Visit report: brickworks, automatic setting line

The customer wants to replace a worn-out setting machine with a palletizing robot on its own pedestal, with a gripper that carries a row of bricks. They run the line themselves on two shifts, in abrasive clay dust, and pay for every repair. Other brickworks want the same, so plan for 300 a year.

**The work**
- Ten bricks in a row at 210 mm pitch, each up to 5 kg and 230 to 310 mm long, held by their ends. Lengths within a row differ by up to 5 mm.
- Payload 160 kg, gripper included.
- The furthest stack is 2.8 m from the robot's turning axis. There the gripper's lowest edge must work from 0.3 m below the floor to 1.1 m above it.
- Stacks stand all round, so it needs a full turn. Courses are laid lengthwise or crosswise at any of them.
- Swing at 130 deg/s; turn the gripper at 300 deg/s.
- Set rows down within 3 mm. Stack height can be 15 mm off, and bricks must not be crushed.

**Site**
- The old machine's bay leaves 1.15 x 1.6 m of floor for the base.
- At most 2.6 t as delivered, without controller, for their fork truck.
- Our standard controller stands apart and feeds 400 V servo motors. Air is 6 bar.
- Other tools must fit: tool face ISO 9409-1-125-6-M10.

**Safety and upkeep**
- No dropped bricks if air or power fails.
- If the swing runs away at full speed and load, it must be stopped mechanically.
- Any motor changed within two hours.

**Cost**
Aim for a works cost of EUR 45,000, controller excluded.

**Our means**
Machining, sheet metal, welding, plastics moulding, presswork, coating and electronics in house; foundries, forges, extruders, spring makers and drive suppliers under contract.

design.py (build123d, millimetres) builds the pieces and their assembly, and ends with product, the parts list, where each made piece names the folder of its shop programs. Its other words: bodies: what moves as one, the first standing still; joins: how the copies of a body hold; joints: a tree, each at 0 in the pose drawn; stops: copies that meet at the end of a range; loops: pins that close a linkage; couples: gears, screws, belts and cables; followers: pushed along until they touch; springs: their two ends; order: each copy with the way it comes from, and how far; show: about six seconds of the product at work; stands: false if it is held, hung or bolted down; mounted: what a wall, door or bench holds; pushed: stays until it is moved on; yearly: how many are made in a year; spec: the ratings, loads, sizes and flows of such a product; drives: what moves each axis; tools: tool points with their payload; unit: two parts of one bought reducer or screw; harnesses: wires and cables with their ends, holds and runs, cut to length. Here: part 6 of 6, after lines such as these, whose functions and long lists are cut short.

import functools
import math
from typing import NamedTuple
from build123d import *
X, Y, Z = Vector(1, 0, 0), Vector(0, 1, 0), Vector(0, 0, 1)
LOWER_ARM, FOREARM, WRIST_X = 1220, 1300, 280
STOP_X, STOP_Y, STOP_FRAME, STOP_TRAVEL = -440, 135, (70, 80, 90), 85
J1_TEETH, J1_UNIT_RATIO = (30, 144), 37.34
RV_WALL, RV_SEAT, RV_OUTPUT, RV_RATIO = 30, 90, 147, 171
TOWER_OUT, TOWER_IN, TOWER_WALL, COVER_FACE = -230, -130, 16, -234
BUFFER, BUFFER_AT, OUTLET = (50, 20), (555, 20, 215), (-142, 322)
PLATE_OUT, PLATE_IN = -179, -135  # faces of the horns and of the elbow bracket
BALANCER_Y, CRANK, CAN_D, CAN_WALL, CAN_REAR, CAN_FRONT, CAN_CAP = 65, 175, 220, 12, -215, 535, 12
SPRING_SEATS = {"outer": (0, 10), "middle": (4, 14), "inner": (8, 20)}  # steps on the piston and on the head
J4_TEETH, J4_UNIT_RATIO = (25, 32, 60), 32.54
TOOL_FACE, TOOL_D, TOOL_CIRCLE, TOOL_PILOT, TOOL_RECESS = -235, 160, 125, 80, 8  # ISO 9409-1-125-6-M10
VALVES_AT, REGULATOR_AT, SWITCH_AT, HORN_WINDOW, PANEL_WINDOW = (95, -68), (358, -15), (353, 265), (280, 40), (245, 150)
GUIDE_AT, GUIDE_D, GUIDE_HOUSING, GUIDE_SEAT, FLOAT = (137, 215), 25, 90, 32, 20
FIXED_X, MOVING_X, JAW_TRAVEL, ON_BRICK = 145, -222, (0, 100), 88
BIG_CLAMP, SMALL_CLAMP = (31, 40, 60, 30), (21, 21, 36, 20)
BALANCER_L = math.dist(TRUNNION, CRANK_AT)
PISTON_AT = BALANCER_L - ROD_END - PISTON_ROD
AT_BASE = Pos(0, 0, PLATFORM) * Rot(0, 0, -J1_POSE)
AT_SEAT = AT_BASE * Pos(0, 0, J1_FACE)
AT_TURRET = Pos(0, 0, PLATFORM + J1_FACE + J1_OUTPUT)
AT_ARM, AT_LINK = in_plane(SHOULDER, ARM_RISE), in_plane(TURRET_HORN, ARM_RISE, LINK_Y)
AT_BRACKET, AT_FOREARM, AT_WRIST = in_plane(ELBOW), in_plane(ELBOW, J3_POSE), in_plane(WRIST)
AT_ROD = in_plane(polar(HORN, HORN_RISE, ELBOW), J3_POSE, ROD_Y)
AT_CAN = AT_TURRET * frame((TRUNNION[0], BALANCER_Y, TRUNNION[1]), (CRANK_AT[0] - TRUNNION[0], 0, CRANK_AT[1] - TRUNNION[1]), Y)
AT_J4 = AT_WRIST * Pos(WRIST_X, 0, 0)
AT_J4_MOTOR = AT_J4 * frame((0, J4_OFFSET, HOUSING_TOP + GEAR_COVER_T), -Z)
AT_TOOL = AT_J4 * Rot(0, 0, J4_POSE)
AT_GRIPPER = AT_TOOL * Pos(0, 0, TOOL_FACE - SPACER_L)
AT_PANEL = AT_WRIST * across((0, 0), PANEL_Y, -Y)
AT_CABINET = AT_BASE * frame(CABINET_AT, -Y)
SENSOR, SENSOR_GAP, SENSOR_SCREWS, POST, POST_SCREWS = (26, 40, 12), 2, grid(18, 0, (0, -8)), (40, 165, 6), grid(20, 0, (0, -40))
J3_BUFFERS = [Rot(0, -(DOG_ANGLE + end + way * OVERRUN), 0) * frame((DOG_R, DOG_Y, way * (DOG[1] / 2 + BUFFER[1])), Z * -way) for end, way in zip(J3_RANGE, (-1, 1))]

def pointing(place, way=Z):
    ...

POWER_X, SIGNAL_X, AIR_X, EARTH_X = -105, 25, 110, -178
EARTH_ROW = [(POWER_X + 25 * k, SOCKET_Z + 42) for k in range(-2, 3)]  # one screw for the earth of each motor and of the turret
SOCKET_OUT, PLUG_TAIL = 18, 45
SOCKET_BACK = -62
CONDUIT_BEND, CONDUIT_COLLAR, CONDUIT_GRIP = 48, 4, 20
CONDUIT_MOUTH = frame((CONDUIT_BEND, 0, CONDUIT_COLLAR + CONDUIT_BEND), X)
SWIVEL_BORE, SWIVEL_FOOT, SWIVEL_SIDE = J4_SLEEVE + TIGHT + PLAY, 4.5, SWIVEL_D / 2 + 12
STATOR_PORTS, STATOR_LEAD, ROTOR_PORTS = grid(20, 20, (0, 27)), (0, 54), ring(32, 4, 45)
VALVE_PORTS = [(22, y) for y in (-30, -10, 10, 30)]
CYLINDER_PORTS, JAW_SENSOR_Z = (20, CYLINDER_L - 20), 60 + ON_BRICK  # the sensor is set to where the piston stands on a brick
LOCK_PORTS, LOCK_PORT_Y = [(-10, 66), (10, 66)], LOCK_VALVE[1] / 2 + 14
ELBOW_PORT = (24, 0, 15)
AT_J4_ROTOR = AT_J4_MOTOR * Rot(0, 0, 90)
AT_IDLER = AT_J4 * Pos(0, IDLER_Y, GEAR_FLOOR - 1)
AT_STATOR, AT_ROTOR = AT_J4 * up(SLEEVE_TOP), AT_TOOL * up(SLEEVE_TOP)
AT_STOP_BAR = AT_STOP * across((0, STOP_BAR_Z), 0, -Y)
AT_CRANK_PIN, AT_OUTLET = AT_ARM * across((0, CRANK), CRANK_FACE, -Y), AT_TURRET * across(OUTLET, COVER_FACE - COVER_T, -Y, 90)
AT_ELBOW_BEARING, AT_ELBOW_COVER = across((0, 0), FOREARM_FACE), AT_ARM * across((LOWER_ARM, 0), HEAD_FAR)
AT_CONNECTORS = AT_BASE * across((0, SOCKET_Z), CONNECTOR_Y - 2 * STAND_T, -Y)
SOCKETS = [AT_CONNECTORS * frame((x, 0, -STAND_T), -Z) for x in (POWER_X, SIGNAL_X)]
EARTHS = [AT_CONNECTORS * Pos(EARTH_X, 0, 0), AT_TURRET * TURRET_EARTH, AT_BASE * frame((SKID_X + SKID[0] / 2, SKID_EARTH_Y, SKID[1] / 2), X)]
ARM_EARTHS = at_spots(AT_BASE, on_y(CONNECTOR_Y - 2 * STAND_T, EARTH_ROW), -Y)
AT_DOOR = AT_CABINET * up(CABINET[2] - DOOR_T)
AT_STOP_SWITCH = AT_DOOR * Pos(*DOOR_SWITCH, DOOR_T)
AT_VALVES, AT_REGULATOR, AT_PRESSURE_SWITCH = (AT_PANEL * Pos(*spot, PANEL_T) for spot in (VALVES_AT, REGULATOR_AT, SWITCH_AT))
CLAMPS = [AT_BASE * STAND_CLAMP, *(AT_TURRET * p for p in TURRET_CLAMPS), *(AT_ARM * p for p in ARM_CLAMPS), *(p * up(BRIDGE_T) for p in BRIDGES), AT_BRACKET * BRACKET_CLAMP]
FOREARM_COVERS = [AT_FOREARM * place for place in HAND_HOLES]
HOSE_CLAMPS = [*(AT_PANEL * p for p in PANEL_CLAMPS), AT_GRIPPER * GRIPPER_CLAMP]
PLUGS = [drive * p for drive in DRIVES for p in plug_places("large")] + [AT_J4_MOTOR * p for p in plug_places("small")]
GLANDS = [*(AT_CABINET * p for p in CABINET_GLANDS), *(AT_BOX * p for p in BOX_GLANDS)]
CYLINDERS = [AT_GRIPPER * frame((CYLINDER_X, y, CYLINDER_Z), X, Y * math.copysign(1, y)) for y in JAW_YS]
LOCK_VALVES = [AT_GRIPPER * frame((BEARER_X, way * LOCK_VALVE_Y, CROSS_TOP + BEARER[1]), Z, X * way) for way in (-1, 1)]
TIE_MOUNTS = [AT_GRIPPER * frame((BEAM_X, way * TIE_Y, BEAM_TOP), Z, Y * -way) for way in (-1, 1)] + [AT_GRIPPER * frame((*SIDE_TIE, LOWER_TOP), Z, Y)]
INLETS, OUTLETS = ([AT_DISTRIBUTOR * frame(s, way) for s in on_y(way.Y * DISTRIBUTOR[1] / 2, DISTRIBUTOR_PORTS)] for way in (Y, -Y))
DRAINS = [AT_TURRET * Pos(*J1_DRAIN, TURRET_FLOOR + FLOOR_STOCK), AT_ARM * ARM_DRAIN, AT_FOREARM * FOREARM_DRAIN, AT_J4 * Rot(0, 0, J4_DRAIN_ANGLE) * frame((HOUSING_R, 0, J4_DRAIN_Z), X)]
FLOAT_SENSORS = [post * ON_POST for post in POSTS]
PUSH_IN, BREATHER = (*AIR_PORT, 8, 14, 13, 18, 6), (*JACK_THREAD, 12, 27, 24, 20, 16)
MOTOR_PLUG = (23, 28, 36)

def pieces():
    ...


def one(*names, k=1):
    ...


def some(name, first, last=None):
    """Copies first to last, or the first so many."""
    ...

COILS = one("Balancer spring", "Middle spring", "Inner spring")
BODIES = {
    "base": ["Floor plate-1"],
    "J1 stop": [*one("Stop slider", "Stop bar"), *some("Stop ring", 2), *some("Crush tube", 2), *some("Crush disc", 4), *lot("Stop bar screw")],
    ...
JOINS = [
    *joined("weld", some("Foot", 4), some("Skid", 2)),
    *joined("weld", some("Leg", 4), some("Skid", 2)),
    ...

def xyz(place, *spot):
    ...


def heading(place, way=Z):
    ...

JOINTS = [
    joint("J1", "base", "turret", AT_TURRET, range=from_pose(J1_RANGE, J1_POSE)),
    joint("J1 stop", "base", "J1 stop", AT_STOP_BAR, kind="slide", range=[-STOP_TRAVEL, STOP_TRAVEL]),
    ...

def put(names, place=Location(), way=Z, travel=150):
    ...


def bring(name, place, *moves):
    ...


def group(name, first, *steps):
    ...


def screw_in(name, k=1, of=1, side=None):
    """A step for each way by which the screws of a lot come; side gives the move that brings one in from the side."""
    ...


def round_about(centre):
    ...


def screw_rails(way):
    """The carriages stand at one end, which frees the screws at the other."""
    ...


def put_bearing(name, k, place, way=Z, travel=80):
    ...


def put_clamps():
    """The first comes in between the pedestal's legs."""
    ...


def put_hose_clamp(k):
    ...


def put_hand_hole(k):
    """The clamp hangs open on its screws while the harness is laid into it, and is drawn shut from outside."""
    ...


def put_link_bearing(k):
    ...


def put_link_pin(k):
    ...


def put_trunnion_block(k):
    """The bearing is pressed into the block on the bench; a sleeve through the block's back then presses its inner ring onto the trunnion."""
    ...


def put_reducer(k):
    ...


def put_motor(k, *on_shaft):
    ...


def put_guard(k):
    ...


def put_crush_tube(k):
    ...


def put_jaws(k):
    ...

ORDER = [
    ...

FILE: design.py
    put(some("Earth lock washer", 8, 12), AT_CONNECTORS, travel=30), *screw_in("Arm earth screw"),
    group(
        "pedestal", "Deck-1", put(one("Seat pad", "Stop frame")), *(put(some(name, count), way=-Z) for name, count in (("Fork channel", 2), ("Deck beam", 2), ("Leg cap", 4), ("Leg", 4), ("Skid", 2), ("Foot", 4))),
        put("Stop bar-1", AT_STOP_BAR, travel=400), *put_crush_tube(1), *put_crush_tube(2), put("Stop slider-1"), *screw_in("Stop bar screw"),
    ),
    put("@pedestal", travel=300), *screw_in("Floor screw", side=lambda place: pointing(AT_BASE, Y * -1100)),
    bring("Brace-1", AT_BASE, (0, 0, 5), (-100, 0, 0), (0, -1100, 0)), *screw_in("Brace screw", side=lambda place: pointing(AT_BASE, X * 300)), put(some("Cabinet strut", 2), AT_BASE, -Y, 300),
    put("Earth lock washer-3", EARTHS[2]), *screw_in("Earth screw", 3, 3),
    group(
        "J1 unit", "J1 seat-1", put("J1 tube seal-1", travel=200),
        # The reducer's input comes loose, and stands on the press table while its bearing goes on.
        group("J1 input", "J1 reducer input-1", put("J1 centre gear-1", way=-Z), *screw_in("J1 gear screw"), put_bearing("J1 gear bearing", 1, AT_SEAT, -Z)),
        group("J1 reducer", one("J1 reducer case", "J1 reducer carrier"), put("@J1 input", way=-Z), put("J1 case O-ring-1", way=-Z, travel=200), put(["Carrier O-ring-3", "Grease way O-ring-1"])),
        put("@J1 reducer", travel=200), *screw_in("J1 case screw"), put("J1 cable tube-1", travel=250), *screw_in("Tube screw"),
    ),
    put("@J1 unit", travel=200), *screw_in("Seat screw"),
    *put_motor(1, put("J1 pinion-1"), put("Large end washer-3"), *screw_in("J1 pinion screw")),
    put("Turret-1"), *screw_in("J1 carrier screw"), put("Earth lock washer-2", way=Y, travel=30), *screw_in("Earth screw", 2, 3),
    put(some("Buffer", 2), travel=30), *put_link_bearing(1), *put_reducer(1), *put_motor(2), *screw_in("Draw screw", 1, 2),
    group("outlet", "Outlet plate-1", put(one("Conduit elbow", "Conduit grip"), AT_OUTLET), put("Outlet nut-1", AT_OUTLET, -Z)),
    put("@outlet", AT_OUTLET), put(some("Earth lock washer", 4, 7), AT_OUTLET, travel=30), *screw_in("Outlet screw"),
    put("Lower arm-1", way=Y, travel=300), *screw_in("Carrier screw", 1, 2), put("Sealing cap-1", way=Y, travel=220),
    group(
        "elbow", "Elbow bracket-1", *(put(f"Buffer-{k}", AT_BRACKET * place, travel=30) for k, place in enumerate(J3_BUFFERS, 3)),
        *put_link_bearing(2), put("Rod pin-1", way=Y), *screw_in("Rod pin screw", 1, 2), *put_reducer(2), *put_motor(3), *screw_in("Draw screw", 2, 2),
        put("Forearm-1", way=Y), *screw_in("Carrier screw", 2, 2), put("Sealing cap-2", way=Y, travel=220),
        put_bearing("Elbow bearing", 1, AT_FOREARM, Y), *screw_in("Elbow inner screw"),
        *(step for k, way in ((1, -Y), (2, Y)) for step in (put(f"Wrist circlip-{k}", way=way, travel=30), put_bearing("Wrist bearing", k, AT_FOREARM, way))),
    ),
    put("@elbow", way=-Y, travel=250), *screw_in("Elbow outer screw"),
    put("Rear link-1", AT_LINK, travel=250), *put_link_pin(1), *put_link_pin(2), put(some("Clamp bridge", 2), way=-Y), *screw_in("Bridge screw"),
    group(
        "wrist", "Wrist body-1", put("Rod pin-2", way=Y), *screw_in("Rod pin screw", 2, 2),
        group("J4 reducer", one("J4 reducer case", "J4 reducer carrier", "J4 reducer input"), put("J4 case O-ring-1"), put(one("J4 carrier O-ring", "Flange O-ring"), way=-Z)),
        put("@J4 reducer", way=-Z), *screw_in("J4 case screw"), put("J4 centre gear-1"), *screw_in("J4 gear screw"), put("Idler shaft-1"),
        group("idler", "J4 idler-1", put_bearing("Idler bearing", 1, AT_IDLER, -Z), put_bearing("Idler bearing", 2, AT_IDLER)), put("@idler"), put("Idler spacer-1"),
        group("gear cover", "Gear cover-1", put("Sleeve seal-1", way=-Z), put_bearing("J4 gear bearing", 1, AT_J4, -Z), put(["Grease nipple-4", "Torque pin-1"])), put("@gear cover"), *screw_in("Gear cover screw"),
        group(
            "J4 motor", one("J4 motor stator", "J4 motor rotor", "J4 motor brake", "J4 pulse coder"), put("J4 motor key-1", AT_J4_ROTOR, X, 30), put("Motor O-ring-4", way=-Z),
            put("J4 pinion-1", way=-Z), put("Small end washer-3", way=-Z), *screw_in("J4 pinion screw"),
        ),
        put("@J4 motor"), *screw_in("J4 motor screw"), put(some("Motor plug", 7, 8), AT_J4_MOTOR, -X, 30),
        group("seal cover", "Seal cover-1", put("Flange seal-1")), put("@seal cover", way=-Z), *screw_in("Seal cover screw"),
        group("flange", "Tool flange-1", put("J4 sleeve-1"), put("Tool dowel-1", way=-Z)), put("@flange", way=-Z, travel=220), *screw_in("Flange screw"),
    ),
    put("@wrist", AT_FOREARM, X, 250), put("Wrist pin-1", way=-Y), put("Wrist pin-2", way=Y), *screw_in("Wrist pin screw"),
    group("front rod", "Front rod-1", *(put_bearing("Rod bearing", k, AT_ROD, Y) for k in range(1, 5)), put(some("Rod circlip", 2), way=Y, travel=30)),
    bring("@front rod", AT_ROD, (0, 32, 0), (0, 0, 200)), put(some("Small end washer", 2), way=Y, travel=30), *screw_in("Rod end screw"),
    group("spacer", "Spacer tube-1", put("Spacer head-1"), put("Spacer foot-1", way=-Z)), put("@spacer", way=-Z), *screw_in("Tool screw", side=round_about(AT_TOOL)),
    group("upper plate", "Upper plate-1", put(some("Guide housing", 4), way=-Z), *screw_in("Housing screw"), put(some("Guide bush", 8)[::2]), put(some("Guide bush", 8)[1::2], way=-Z)),
    put("@upper plate", way=-Z), *screw_in("Spacer screw"),
    # The guide pins stand in their bushes while they are screwed to the lower plate, so that they find their places.
    put(some("Guide pin", 4), way=-Z), put(some("Damping washer", 4), travel=30), put(some("Guide washer", 4), travel=30), *screw_in("Guide top screw"),
    group(
        "lower plate", "Lower plate-1", put(some("Sensor post", 2)), *screw_in("Post screw"), put(some("Float sensor", 2), FLOAT_SENSORS[0], travel=30), *screw_in("Sensor screw"),
        put("Air distributor-1"), *screw_in("Distributor screw"), put(some("Push-in fitting", 4), INLETS[0], travel=30), put(some("Push-in elbow", 4), OUTLETS[0], travel=30),
        put("Tie mount-3"), *screw_in("Tie mount screw", 3, 3),
    ),
    put("@lower plate", way=-Z, travel=200), *screw_in("Guide foot screw"),
    group(
        "gripper frame", "Gripper beam-2", put(some("Cross tube", 4), way=-Z), put("Gripper beam-1"), put(some("Beam sleeve", 4)), put("Beam cap-1", AT_GRIPPER, -Y), put("Beam cap-2", AT_GRIPPER, Y),
        put(some("Cylinder bearer", 2)), put(some("Cylinder plate", 2), AT_GRIPPER, -X, 60), put([*some("Cylinder gusset", 4), *some("Jaw block", 4), *some("Rail seat", 4)], way=-Z),
        put(some("Tube plug", 4), AT_GRIPPER, -X), put(some("Tube plug", 5, 8), AT_GRIPPER, X),
        *(put(one("Rail", "Carriage", k=k), way=-Z) for k in range(1, 5)), screw_rails(1), screw_rails(-1),
        put(some("Tie mount", 2)), *screw_in("Tie mount screw", 1, 3), *screw_in("Tie mount screw", 2, 3),
    ),
    put("@gripper frame", way=-Z), *screw_in("Beam bolt"), put(some("Beam nut", 4), way=-Z), *put_jaws(1), *put_jaws(2),
    put(some("Panel post", 4), AT_PANEL), put("Valve panel-1", AT_PANEL), *screw_in("Panel screw"),
    put(one("Valve box", "Valve bank", "Regulator", "Pressure switch"), AT_PANEL), *screw_in("Box screw"), *screw_in("Valve screw"), *screw_in("Regulator screw"),
    put("Valve board-1", AT_PANEL), *screw_in("Board screw", 2, 2), put(some("Gland", 3, 4), way=-Z, travel=30), put(["Gland-5", *some("Long gland", 2)], travel=30),
    put("Cabinet-1", AT_CABINET), *screw_in("Cabinet screw"), put("Battery board-1", AT_CABINET, travel=200), *screw_in("Board screw", 1, 2), put(some("Gland", 2), way=-Z, travel=30),
    # The harnesses are laid now, through the open hand holes; the rotary union is plugged from below and seated, and the clamps close.
    put(one("Rotary union rotor", "Rotary union stator"), travel=50), *screw_in("Union screw"),
    *put_clamps(), *put_hose_clamp(1), *put_hose_clamp(2), *put_hose_clamp(3), *put_hand_hole(1), *put_hand_hole(2), *put_hand_hole(3), *put_guard(1), *put_guard(2), *put_guard(3),
    group(
        "balancer", "Balancer tube-1", put("Trunnion-1", AT_CAN, -X), put("Trunnion-2", AT_CAN, X), put("Balancer head-1", AT_CAN), put("Rod bush-1", AT_CAN), put("Rod wiper-1", AT_CAN),
        *(put(one(*names), AT_CAN, -Z, 900) for names in (("Middle spring guide", "Inner spring guide"), ("Outer seat ring", "Middle seat ring"))), put(COILS, AT_CAN, -Z, 900),
        group("piston", "Piston rod-1", put("Piston-1", AT_CAN, -Z), *screw_in("Piston screw"), put("Guide band-1", AT_CAN, -Z, 30)), put("@piston", AT_CAN, -Z, 1100),
        put("Balancer lid-1", AT_CAN, -Z), *screw_in("Balancer lid screw"), put("Breather-1", AT_CAN, -Z),  # a jack holds the rod drawn out until the lid is on
        group("rod end", one("Rod end", "Rod end ball"), put("Rod end nut-1", AT_CAN, -Z)), put("@rod end", AT_CAN),
        *put_trunnion_block(1), *put_trunnion_block(2),
    ),
    bring("@balancer", AT_TURRET, (0, 0, 5), (-900, 0, 300)), *screw_in("Block screw"), put(some("Crank spacer", 2), AT_ARM), put("Crank pin-1", way=Y), *screw_in("Crank pin screw"),
    group("door", "Cabinet door-1", put("Stop switch-1", AT_DOOR), put("Switch nut-1", AT_DOOR, -Z)), put("@door", AT_DOOR),
    put("Turret cover-1", way=-Y), *screw_in("Turret cover screw"), put(one("Hub cover", "Elbow cover"), way=Y), *screw_in("Hub cover screw"), *screw_in("Elbow cover screw"),
    put("Box lid-1", AT_PANEL), *screw_in("Lid screw"),
    bring("Grease plug-1", AT_TURRET, (0, 0, 90), (0, 900, 0)), *(put(f"Grease plug-{k}", DRAINS[k - 1], travel=20) for k in (2, 3, 4)),  # once grease has come through each reducer
]


# ---------------------------------------------------------------- wiring
# The controller stands in a cabinet of its own; its rails end at the two base sockets.
# 400 V three-phase from the servo amplifiers, by the power socket: 21 A rms to each of J1, J2 and J3 in 4 mm2 (1.52 N m/A; 49 A for the half second of a ramp), 9 A to J4 in 1.5 mm2; the controller holds the breaker and the fuses.
# Each axis has one module of the power socket, and each phase is a screened core of its own: thin cables bear the twist of J1, 235 degrees a metre. The earths go to screws of their own on the connector plate.
# 24 V from the brake outputs: 1.2 A to each brake, by the signal socket and a pair of its own.
# 5 V from the amplifiers: 0.3 A to each pulse coder, with its two data pairs, by the signal socket.
# 6 V from the battery board: under 1 mA to each pulse coder, fused, by the battery cable and a pair in the coder's cable.
# 24 V, 0.5 A to the valve board by the tool cable, with outputs RO1 to RO4 for the valves and inputs RI1 to RI5 from the jaw sensors, the pressure switch and the float sensors.
# The stop switch opens both channels of the controller's stop chain: the amplifiers brake the axes, J1 with no more than 7500 N m, then the contactors cut them and let the brakes close.
# Air at 6 bar runs from the union to the regulator, the valves, the distributor, the lock valves and the cylinders.
# Air and sensor signals cross J4 in a rotary union with a slip ring, so nothing twists there.
# The valves that shut the jaws are open without current, and the lock valves keep the air in the cylinders if the supply or a hose fails, so neither drops the bricks.
BASE, TURRET, ARM, LINK, BRACKET, FORE, HAND, PANEL, GRIP = (functools.partial(xyz, place) for place in (AT_BASE, AT_TURRET, AT_ARM, AT_LINK, AT_BRACKET, AT_FOREARM, AT_WRIST, AT_PANEL, AT_GRIPPER))
COLOURS = ["white", "brown", "green", "yellow", "grey", "pink", "blue", "red", "black", "violet", "grey-pink"]  # DIN 47100
MOTOR_CORES = {k: (4, 21, 5.5) if k < 4 else (1.5, 9, 4) for k in (1, 2, 3, 4)}  # mm2, amps, diameter
PHASE_PINS, EARTH_PIN, BRAKE_PINS = (1, 2, 6), 3, (4, 5)  # M23 power insert 5 + PE: its third contact leads, and is bonded to the shell
SENSOR_PINS = (1, 4, 3)  # three-pole M8, IEC 61076-2-104 and IEC 60947-5-2: +24 V, output, 0 V


def end(on, by, place, spot, out=Z, row=Y, **more):
    return {"on": on, "by": by, "at": xyz(place, *spot), "out": heading(place, out), "row": heading(place, row), **more}


def hold(by, place, spot, along=X):
    return {**({"by": by} if by else {}), "at": xyz(place, *spot), "along": heading(place, along)}


def closed_later(clamp, place, z):
    return {**hold(clamp, place, (0, 0, z)), "after": clamp}


def in_clamp(k):
    return closed_later(f"Cable clamp-{k}", CLAMPS[k - 1], BIG_CLAMP[1])


def in_hose_clamp(k):
    return closed_later(f"Hose clamp-{k}", HOSE_CLAMPS[k - 1], SMALL_CLAMP[1])


def in_forearm(k):
    return {**hold(f"Forearm clamp-{k}", FOREARM_COVERS[k - 1], (0, 0, SMALL_CLAMP[1])), "after": f"@hand hole {k}"}


def in_gland(k):
    return hold(f"Gland-{k}", GLANDS[k - 1], (0, 0, 9), Z) if k <= 5 else hold(f"Long gland-{k - 5}", GLANDS[k - 1], (0, 0, 48), Z)


def on_valve_board(ref):
    return {"board": "Valve board-1", "ref": ref, "fitted_in_place": True}


def motor_ends(k):
    stator, coder = one("Motor stator", "Pulse coder", k=k) if k < 4 else one("J4 motor stator", "J4 pulse coder")
    plug = lambda on, pins, n: end(on, f"M23 {pins}", PLUGS[n - 1], (PLUG_TAIL, 0, MOTOR_PLUG[2]), X, drawn=f"Motor plug-{n}", fitted_in_place=True)
    return {f"motor{k}": plug(stator, 6, 2 * k - 1), f"coder{k}": plug(coder, 12, 2 * k)}


def cable(kind, d, first, second, cores, pins=(1, 1), colour="black"):
    """cores are (net, colour, amps); at each end they take the pins that are listed, or those from the given one on."""
    rows = [p if isinstance(p, tuple) else range(p, p + len(cores)) for p in pins]
    return {"kind": kind, "d": d, "colour": colour, "from": first, "to": second, "cores": [[net, str(a), str(b), *rest] for (net, *rest), a, b in zip(cores, *rows)]}


def signals(first, second, d, nets, amps, pins=(1, 1), kind="screened robot cable", colour="grey", mm2=0.34):
    return cable(f"{len(nets)}x{mm2} {kind}", d, first, second, [(net, core, amps) for net, core in zip(nets, COLOURS)], pins, colour)


def axis_cables(k):
    """The three phases, the brake pair and the pulse coder cable of an axis."""
    size, amps, d = MOTOR_CORES[k]
    nets = ["+5V", "0V", f"SD{k}+", f"SD{k}-", f"REQ{k}+", f"REQ{k}-", f"BAT{k}", "GND"]
    return [
        *(cable(f"1x{size} screened PTFE robot cable", d, "power", f"motor{k}", [(f"{phase}{k}", "black", amps)], (3 * k - 3 + n, PHASE_PINS[n - 1])) for n, phase in enumerate("UVW", 1)),
        signals("signal", f"motor{k}", 4.5, [f"BK{k}+", f"BK{k}-"], 1.2, (47 + 2 * k, BRAKE_PINS), "PTFE robot cable", "black", 0.75),
        signals("signal", f"coder{k}", 6.5, nets, 0.3, (8 * k - 7, 1), colour="black"),
    ]


def sensor_leads(ends):
    """A lead for each sensor of the gripper; ends gives its two ends and their pins."""
    return [signals(first, second, 3.2, ["V24", net, "GND"], 0.02, pins, "robot cable", mm2=0.14) for net, (first, second, *pins) in zip(("RI1", "RI2", "RI4", "RI5"), ends)]


def hose(first, second, d=8):
    return {"kind": f"PU hose {d}x{0.75 * d:g}", "d": d, "colour": "#3f9fce", "from": first, "to": second}


def sleeved(*via, cover="braid"):
    return {"via": list(via), "cover": cover}


def lock_ends(k, side):
    """The ports of a lock valve: side -1 comes from the distributor, side 1 goes to the cylinder."""
    ports = LOCK_PORTS[:: 1 if k == 2 else -1]
    return {f"lock {name}{k}": end(f"Lock valve-{k}", "fitting", LOCK_VALVES[k - 1], (x, side * LOCK_PORT_Y, z), Y * side, X) for name, (x, z) in zip(("shut", "open"), ports)}


def gripper_runs(k, way):
    return [
        [f"tie{k}", 195, f"lock shut{k}"],
        [f"tie{k}", 185, f"lock open{k}"],
        [f"tie{k}", 395, GRIP(200, way * 510, -135), GRIP(215, way * 620, -220), f"jaw{k}"],
    ]


def cylinder_hoses(k, way):
    routes = {"shut": [510, GRIP(130, way * 735, -125), GRIP(200, way * 750, -200), GRIP(150, way * 720, -288)], "open": [385, GRIP(160, way * 705, -128), GRIP(250, way * 690, -220)]}
    return [
        {
            "name": f"Jaw {k} {name} air",
            "ends": {"valve": lock_ends(k, 1)[f"lock {name}{k}"], "cylinder": end(f"Cylinder-{k}", "fitting", CYLINDERS[k - 1], (53, 0, z), X)},
            "runs": [["valve", *route, "cylinder"]],
            "cables": [hose("valve", "cylinder")],
        }
        for (name, route), z in zip(routes.items(), CYLINDER_PORTS)
    ]


HARNESSES = [
    {
        "name": "Arm",
        "after": "Gland-1",
        "ends": {
            "power": end("Connector plate-1", "heavy-duty 13", SOCKETS[0], (0, 0, SOCKET_BACK), -Z, X, drawn="Base socket-1", fitted_in_place=True, amps=40, mm2=6, keyed="coding pins"),  # 13 is the earth terminal of its frame
            "signal": end("Connector plate-1", "heavy-duty 72", SOCKETS[1], (0, 0, SOCKET_BACK), -Z, X, drawn="Signal socket-1", fitted_in_place=True, keyed="coding pins"),
            "air": end("Air union-1", "fitting", AT_CONNECTORS, (AIR_X, 0, 24)),
            "earth": end("Earth screw-1", "ring M6", EARTHS[0], (0, 0, 0), -Y, Z),
            **{f"earth{k}": end(f"Arm earth screw-{k}", "ring M6", place, (0, 0, 0), Y, Z) for k, place in enumerate(ARM_EARTHS, 1)},
            "bond": end("Earth screw-2", "ring M6", EARTHS[1], (0, 0, 0), -X, Z),
            "battery": {"board": "Battery board-1", "ref": "J1", "fitted_in_place": True},
            "stop": end("Stop switch-1", "screw", AT_STOP_SWITCH, (0, -8, -35), -Y, X, pitch=3.5),
            "tool": on_valve_board("J1"),
            "filter": end("Regulator-1", "fitting", AT_REGULATOR, (-32, 0, 26), -X),
            **motor_ends(1), **motor_ends(2), **motor_ends(3), **motor_ends(4),
        },
        "holds": {
            "floor": hold(None, AT_BASE, (0, 230, 35), -Y),
            "stand": in_clamp(1), "tower": in_clamp(2), "shoulder": in_clamp(3), "arm": in_clamp(4), "elbow": in_clamp(5),
            "outlet": hold("Conduit grip-1", AT_OUTLET * CONDUIT_MOUTH, (0, 0, CONDUIT_GRIP / 2), Z), "foot": in_clamp(6), "head": in_clamp(7), "bracket": in_clamp(8),
            "hump": in_forearm(1), "forearm": in_forearm(2), "wrist": in_forearm(3), "gland1": in_gland(1), "gland2": in_gland(2), "gland4": in_gland(4),
        },
        "runs": [
            sleeved("power", 300, "floor"), sleeved("signal", 280, "floor"), ["air", 330, "floor"],
            ["earth", 265, BASE(-160, 500, 25), BASE(-130, 420, 50), "power"],
            *([f"earth{k}", length, BASE(x, 510, 180), BASE(x / 2, 380, 100), "floor"] for k, ((x, _), length) in enumerate(zip(EARTH_ROW, (445, 435, 425, 402, 410)), 1)),
            sleeved("floor", 1190, BASE(-70, 110, 60), BASE(-130, 200, 160), BASE(0, 320, 280), BASE(160, 340, 450), BASE(174, 250, 560), BASE(174, 150, 510), "motor1"),
            ["floor", 365, BASE(60, 130, 70), BASE(82, 129, 200), "coder1"],
            ["floor", 1075, BASE(75, 50, 8), BASE(160, -380, 8), BASE(220, -530, 130), "gland1", 118, "battery"],
            ["floor", 1035, BASE(60, 50, 8), BASE(100, -380, 8), BASE(130, -525, 130), "gland2", 240, "stop"],
            sleeved("floor", 305, BASE(0, 50, 35), "stand"),
            ["stand", 1155, TURRET(0, 8, -220), TURRET(0, 0, 0), TURRET(0, -12, 80), TURRET(0, -75, 230), "tower"],
            sleeved("tower", 890, TURRET(70, -135, 458), TURRET(135, -165, 350), TURRET(200, -185, 215), TURRET(320, -195, 208), TURRET(388, -280, 228), "motor2"),
            ["tower", 840, TURRET(55, -135, 445), TURRET(115, -180, 340), TURRET(190, -200, 228), TURRET(275, -200, 226), TURRET(310, -270, 215), TURRET(298, -450, 230), "coder2"],
            ["tower", 425, TURRET(-30, -85, 480), TURRET(-90, -120, 400), "bond"],
            sleeved("tower", 579, TURRET(-70, -85, 490), TURRET(-145, -75, 400), TURRET(OUTLET[0], -160, OUTLET[1]), TURRET(OUTLET[0], COVER_FACE - 8, OUTLET[1]), "outlet"),
            sleeved("outlet", 668, LINK(10, -105, 0), "foot", 532, "head", 705, LINK(LOWER_ARM + 10, -92, 62), "bracket", cover="conduit 23"),
            sleeved("bracket", 395, BRACKET(-175, -213, 115), BRACKET(-150, -270, 15), "motor3"),
            ["bracket", 500, BRACKET(-195, -215, 120), BRACKET(-190, -290, 75), BRACKET(-140, -490, 95), "coder3"],
            sleeved("tower", 960, TURRET(50, -80, 460), TURRET(115, -70, 340), TURRET(105, -85, 150), TURRET(80, -10, 85), TURRET(45, 120, 78), TURRET(75, 222, 112), "shoulder"),
            sleeved("shoulder", 600, ARM(0, 245, 0), "arm", 610, "elbow", cover="conduit 23"),
            ["elbow", 720, ARM(1110, 250, 0), ARM(1215, 130, 0), FORE(-70, 15, 40), "hump"],
            sleeved("hump", 840, FORE(-20, 0, 325), FORE(250, 0, 185), "forearm", 465, "wrist"),
            ["wrist", 810, FORE(1190, -20, 15), FORE(FOREARM - 5, 70, 0), HAND(5, 160, 0), HAND(95, 290, 45), "motor4"],
            ["wrist", 795, FORE(1200, -10, 35), FORE(FOREARM - 5, 70, 9), HAND(3, 170, 14), HAND(95, 275, 110), "coder4"],
            ["wrist", 820, FORE(1200, 10, 35), FORE(FOREARM - 5, -70, 7), PANEL(0, 10, -10), PANEL(75, 60, 60), "gland4", 47.5, "tool"],
            ["wrist", 935, FORE(1200, 15, 0), FORE(FOREARM - 5, -70, -6), PANEL(2, -4, 10), PANEL(100, 5, 85), PANEL(240, -5, 45), "filter"],
        ],
        "wires": [
            ["PE", "power.13", "earth.1", "6 mm2 green-yellow"], ["PE", "earth5.1", "bond.1", "4 mm2 flex green-yellow"],
            *(["PE", f"earth{k}.1", f"motor{k}.{EARTH_PIN}", f"{size} mm2 flex green-yellow"] for k, (size, *_) in MOTOR_CORES.items()),
        ],
        "cables": [
            *(c for k in (1, 2, 3, 4) for c in axis_cables(k)),
            signals("signal", "tool", 7, ["+24V", "GND", "RO1", "RO2", "RO3", "RO4", "RI1", "RI2", "RI3", "RI4", "RI5"], 0.5, (33, 1), mm2=0.25),
            signals("signal", "stop", 6.5, ["STOP1A", "STOP1B", "STOP2A", "STOP2B"], 0.1, (44, 1), "cable"),
            {"kind": "8x0.25 cable", "d": 6.5, "colour": "grey", "from": "battery", "to": "signal", "cores": [[net, str(2 * k + n - 1), str(8 * k + n - 1), COLOURS[2 * k + n - 2], 0.001] for k in (1, 2, 3, 4) for n, net in enumerate((f"BAT{k}", "GND"))]},
            hose("air", "filter"),
        ],
    },
    {
        "name": "Wrist",
        "after": "Rotary union stator-1",
        "ends": {
            **{f"valve{k}": end("Valve bank-1", "fitting", AT_VALVES, (*port, 60)) for k, port in enumerate(VALVE_PORTS, 1)},
            **{f"port{k}": end("Rotary union stator-1", "fitting", AT_STATOR, (x, -SWIVEL_SIDE, z), -Y, X) for k, (x, z) in enumerate(STATOR_PORTS, 1)},
            "rings": end("Rotary union stator-1", "lead", AT_STATOR, (0, -SWIVEL_SIDE, STATOR_LEAD[1]), -Y, X, pitch=1),
            "input1": on_valve_board("J4"), "input2": on_valve_board("J5"),
        },
        "holds": {
            "fan": hold(None, AT_PANEL, (230, -45, 115), (1, 1, 0)), "up": in_hose_clamp(1), "down": in_hose_clamp(2), "gland6": in_gland(6), "gland7": in_gland(7),
            "horn": hold(None, AT_WRIST, (HORN_WINDOW[0], PLATE_IN, HORN_WINDOW[1] - 15), Y),
        },
        "runs": [
            ["valve1", 155, "fan"], ["valve2", 150, "fan"], ["valve3", 140, "fan"], ["valve4", 140, "fan"],
            sleeved("fan", 485, PANEL(265, 70, 80), PANEL(*PANEL_WINDOW, 0), PANEL(200, 220, -45), "up", 575, PANEL(150, 470, -20), PANEL(240, 570, -20), PANEL(325, 470, -20), "down", cover="ties"),
            ["input1", 85, "gland6", 515, PANEL(135, 510, 35), PANEL(225, 565, 10), PANEL(320, 480, -5), "down"],
            ["input2", 85, "gland7", 425, PANEL(265, 550, 25), PANEL(325, 470, -5), "down"],
            sleeved("down", 350, PANEL(300, 130, -20), "horn"),
            *(["horn", length, f"port{k}"] for k, length in enumerate((97, 92, 97, 92), 1)), ["horn", 95, "rings"],
        ],
        "cables": [
            *(hose(f"valve{n}", f"port{n}") for n in (1, 2, 3, 4)),
            *sensor_leads([("input1", "rings", 1, 1), ("input2", "rings", 1, 4), ("input1", "rings", 4, 7), ("input2", "rings", 4, 10)]),
        ],
    },

    {
        "name": "Gripper",
        "after": "Gland-1",
        "ends": {
            **{f"port{k}": end("Rotary union rotor-1", "fitting", AT_ROTOR, (*spot, -12), -Z, X) for k, spot in enumerate(ROTOR_PORTS, 1)},
            "rings": end("Rotary union rotor-1", "lead", AT_ROTOR, (0, 0, -12), -Z, X, pitch=1),
            **lock_ends(1, -1), **lock_ends(2, -1),
            **{f"jaw{k}": end(f"Jaw sensor-{k}", "M8 3", CYLINDERS[k - 1], (42, 14, JAW_SENSOR_Z), X, Z) for k in (1, 2)},
            **{f"in{k}": end(f"Push-in fitting-{k}", "fitting", place, (0, 0, PUSH_IN[5])) for k, place in enumerate(INLETS, 1)},
            **{f"out{k}": end(f"Push-in elbow-{k}", "fitting", place, ELBOW_PORT, X) for k, place in enumerate(OUTLETS, 1)},
            **{f"float{k}": end(f"Float sensor-{k}", "M8 3", place, (0, -SENSOR[1] / 2, SENSOR[2] / 2), -Y, X, keyed="numbered sleeves") for k, place in enumerate(FLOAT_SENSORS, 1)},
        },
        "holds": {
            "sleeve": hold(None, AT_ROTOR, (0, 0, -110), -Z), "gripper": in_hose_clamp(3),
            **{f"tie{k}": {"tie": f"Tie mount-{k}", **hold(None, TIE_MOUNTS[k - 1], (17, 0, 18))} for k in (1, 2, 3)}, "bend": hold(None, AT_GRIPPER, (75, -298, -79)),
        },
        "runs": [
            *([name, 103, "sleeve"] for name in ("port1", "port2", "port3", "port4", "rings")),
            sleeved("sleeve", 515, HAND(WRIST_X, 0, TOOL_FACE), GRIP(0, -2, -30), "gripper"),
            *(["gripper", length, f"in{k}"] for k, length in enumerate((133, 137, 143, 152), 1)), *([f"out{k}", length, "bend"] for k, length in enumerate((104, 100, 100, 106), 1)),
            ["gripper", 262, GRIP(-5, -200, -105), GRIP(12, -275, -90), "bend"],
            ["gripper", 245, GRIP(-60, -165, -105), GRIP(-145, -160, -112), "float1"],
            ["gripper", 285, GRIP(-60, -160, -105), GRIP(-105, -110, -105), GRIP(-145, -70, -112), "float2"],
            ["bend", 133, "tie1"], ["bend", 420, GRIP(165, -280, -90), GRIP(195, -200, -100), "tie3", 385, GRIP(185, 215, -112), "tie2"],
            *gripper_runs(1, -1), *gripper_runs(2, 1),
        ],
        "cables": [
            *(hose(f"port{n}", f"in{n}") for n in (1, 2, 3, 4)),
            *(hose(f"out{n}", f"lock {port}") for n, port in enumerate(("open1", "shut1", "open2", "shut2"), 1)),
            *sensor_leads([("rings", sensor, 3 * k + 1, SENSOR_PINS) for k, sensor in enumerate(("jaw1", "jaw2", "float1", "float2"))]),
        ],
    },
    *cylinder_hoses(1, -1),
    *cylinder_hoses(2, 1),
    {
        "name": "Pedestal earth",
        "ends": {"skid": end("Earth screw-3", "ring M6", EARTHS[2], (0, 0, 0), X, Z), "site": {"by": "open", "at": BASE(540, 400, -70), "out": [0, 0, 1]}},
        "runs": [["skid", 240, BASE(510, 360, 45), "site"]],
        "wires": [["PE", "skid.1", "site.1", "10 mm2 green-yellow"]],
    },
    {
        "name": "Valves",
        "after": "Gland-1",
        "ends": {"board": on_valve_board("J2"), "coils": end("Valve bank-1", "lead", AT_VALVES, (-15, 65, 10), Y, X, pitch=1.5)},
        "holds": {"gland3": in_gland(3)},
        "runs": [["board", 47.5, "gland3", 250, PANEL(140, 80, 25), "coils"]],
        "cables": [signals("board", "coils", 6.5, ["V24", "COIL1", "COIL2", "COIL3", "COIL4"], 0.35, kind="cable")],
    },
    {
        "name": "Pressure switch",
        "after": "Gland-1",
        "ends": {"board": on_valve_board("J3"), "switch": end("Pressure switch-1", "lead", AT_PRESSURE_SWITCH, (38, 132, 50), Y, X, pitch=2)},
        "holds": {"gland5": in_gland(5)},
        "runs": [["board", 47.5, "gland5", 225, PANEL(340, 470, 55), "switch"]],
        "cables": [signals("board", "switch", 6.5, ["V24", "RI3"], 0.02, kind="cable")],
    },
    {
        "name": "Valve air",
        "ends": {"regulator": end("Regulator-1", "fitting", AT_REGULATOR, (37, -20, 26), -Y, X), "bank": end("Valve bank-1", "fitting", AT_VALVES, (87, 0, 10), X)},
        "runs": [["regulator", 265, PANEL(385, -72, 55), PANEL(340, -85, 65), PANEL(260, -75, 35), "bank"]],
        "cables": [hose("regulator", "bank")],
    },
    {
        "name": "Switch air",
        "ends": {"regulator": end("Regulator-1", "fitting", AT_REGULATOR, (0, 21, 30), Y, X), "switch": end("Pressure switch-1", "fitting", AT_PRESSURE_SWITCH, (0, -35, 35), -Y, X)},
        "runs": [["regulator", 230, "switch"]],
        "cables": [hose("regulator", "switch", 4)],
    },
]

product = {
    "name": "M-410iA palletizing robot with brick gripper",
    "yearly": 300,
    "pieces": pieces(),
    "bodies": BODIES,
    "joins": JOINS,
    "joints": JOINTS,
    "stops": [
        {"joint": "float", "at": 0, "between": ["Damping washer-1", "Upper plate-1"]},
        {"joint": "float", "at": FLOAT, "between": ["Guide pin-1", "Guide housing-1"]},
        *({"joint": "J1 stop", "at": way * STOP_TRAVEL, "between": ["Stop frame-1", f"Stop ring-{k}"]} for k, way in ((1, -1), (2, 1))),
        *({"joint": jaw, "at": end, "between": one("Cylinder rod", "Cylinder", k=k)} for k, jaw in ((1, "near jaw"), (2, "far jaw")) for end in JAW_TRAVEL),
    ],
    "followers": [{"joint": "J1 stop", "between": one("Stop slider", "Turret"), "pushed": True}],
    "loops": [
        {"between": ["forearm", "lower arm"], "at": xyz(AT_FOREARM * AT_ELBOW_BEARING), "axis": [0, 1, 0]},
        {"between": ["front rod", "wrist"], "at": xyz(AT_ROD, FOREARM, 0, 0), "axis": [0, 1, 0]},
        {"between": ["piston", "lower arm"], "at": xyz(AT_CAN, 0, 0, BALANCER_L), "axis": [0, 1, 0]},
    ],
    "couples": [
        {"follows": "J1 input", "drive": "J1", "ratio": -J1_UNIT_RATIO, "between": one("J1 reducer input", "J1 reducer carrier"), "unit": True},
        {"follows": "J1 rotor", "drive": "J1 input", "ratio": -J1_TEETH[1] / J1_TEETH[0], "between": one("J1 pinion", "J1 centre gear")},
        {"follows": "J2 rotor", "drive": "J2", "ratio": RV_RATIO, "between": one("Reducer input", "Reducer carrier"), "unit": True},
        {"follows": "J3 rotor", "drive": "J3", "ratio": RV_RATIO, "between": one("Reducer input", "Reducer carrier", k=2), "unit": True},
        {"follows": "J4 input", "drive": "J4", "ratio": -J4_UNIT_RATIO, "between": one("J4 reducer input", "J4 reducer carrier"), "unit": True},
        {"follows": "J4 idler", "drive": "J4 input", "ratio": -J4_TEETH[2] / J4_TEETH[1], "between": one("J4 idler", "J4 centre gear")},
        {"follows": "J4 rotor", "drive": "J4 idler", "ratio": -J4_TEETH[1] / J4_TEETH[0], "between": one("J4 pinion", "J4 idler")},
    ],
    "springs": [{"copy": copy, "from": ["piston", xyz(AT_CAN, 0, 0, PISTON_AT + low)], "to": ["balancer", xyz(AT_CAN, 0, 0, CAN_FRONT - CAN_CAP - high)]} for copy, (low, high) in zip(COILS, SPRING_SEATS.values())],
    # Stall and peak torque of the motor, times the ratio, at 80% efficiency; J4 is limited by its reducer. The jaws work at 6 bar.
    # J1 ramps with 7500 N m, so that with the balancer's pull the J2 reducer is tilted by 10500 N m; the controller keeps emergency stops to that too.
    "drives": [
        {"joint": "J1", "by": one("Motor stator", "Motor rotor"), "rated": 4500, "peak": 10700, "speed": 130, "brake": True},
        {"joint": "J2", "by": one("Motor stator", "Motor rotor", k=2), "rated": 4350, "peak": 10200, "speed": 130, "brake": True},
        {"joint": "J3", "by": one("Motor stator", "Motor rotor", k=3), "rated": 4350, "peak": 10200, "speed": 135, "brake": True},
        {"joint": "J4", "by": one("J4 motor stator", "J4 motor rotor"), "rated": 490, "peak": 1225, "speed": 300, "brake": True},
        {"joint": "near jaw", "by": one("Cylinder", "Cylinder rod"), "rated": 1680, "peak": 1680, "speed": 200},
        {"joint": "far jaw", "by": one("Cylinder", "Cylinder rod", k=2), "rated": 1680, "peak": 1680, "speed": 200},
    ],
    "tools": [{"on": "Tool flange-1", "at": xyz(AT_TOOL, 0, 0, TOOL_FACE), "payload_kg": 160}],
    "harnesses": HARNESSES,
    "order": ORDER,
    "show": [
        {"move": {"near jaw": ON_BRICK, "far jaw": ON_BRICK}, "seconds": 0.7},
        {"move": {"J2": -45, "J3": 25}, "seconds": 1},
        {"move": {"J1": -100, "J2": -75, "J3": 10, "J4": 90}, "seconds": 1.4},
        {"move": {"J2": -35, "J3": -12}, "seconds": 0.9},
        {"move": {"near jaw": 0, "far jaw": 0}, "seconds": 0.7},
        {"move": {"J2": -55, "J3": 20}, "seconds": 0.7},
        {"move": {"J1": 0, "J2": 0, "J3": 0, "J4": 0}, "seconds": 1.4},
    ],
    "stands": False,
    "mounted": ["Floor plate-1"],
    "spec": {
        "grams": 2275000,
        "mates": [["Tool flange-1", "PCD 125"]],
        "flows": [{"of": "air", "bar": 6, "in": xyz(inlet, 0, 0, PUSH_IN[5] - 1), "out": xyz(outlet, ELBOW_PORT[0] - 1, 0, ELBOW_PORT[2]), "bore": 4} for inlet, outlet in zip(INLETS, OUTLETS)],
    },
}
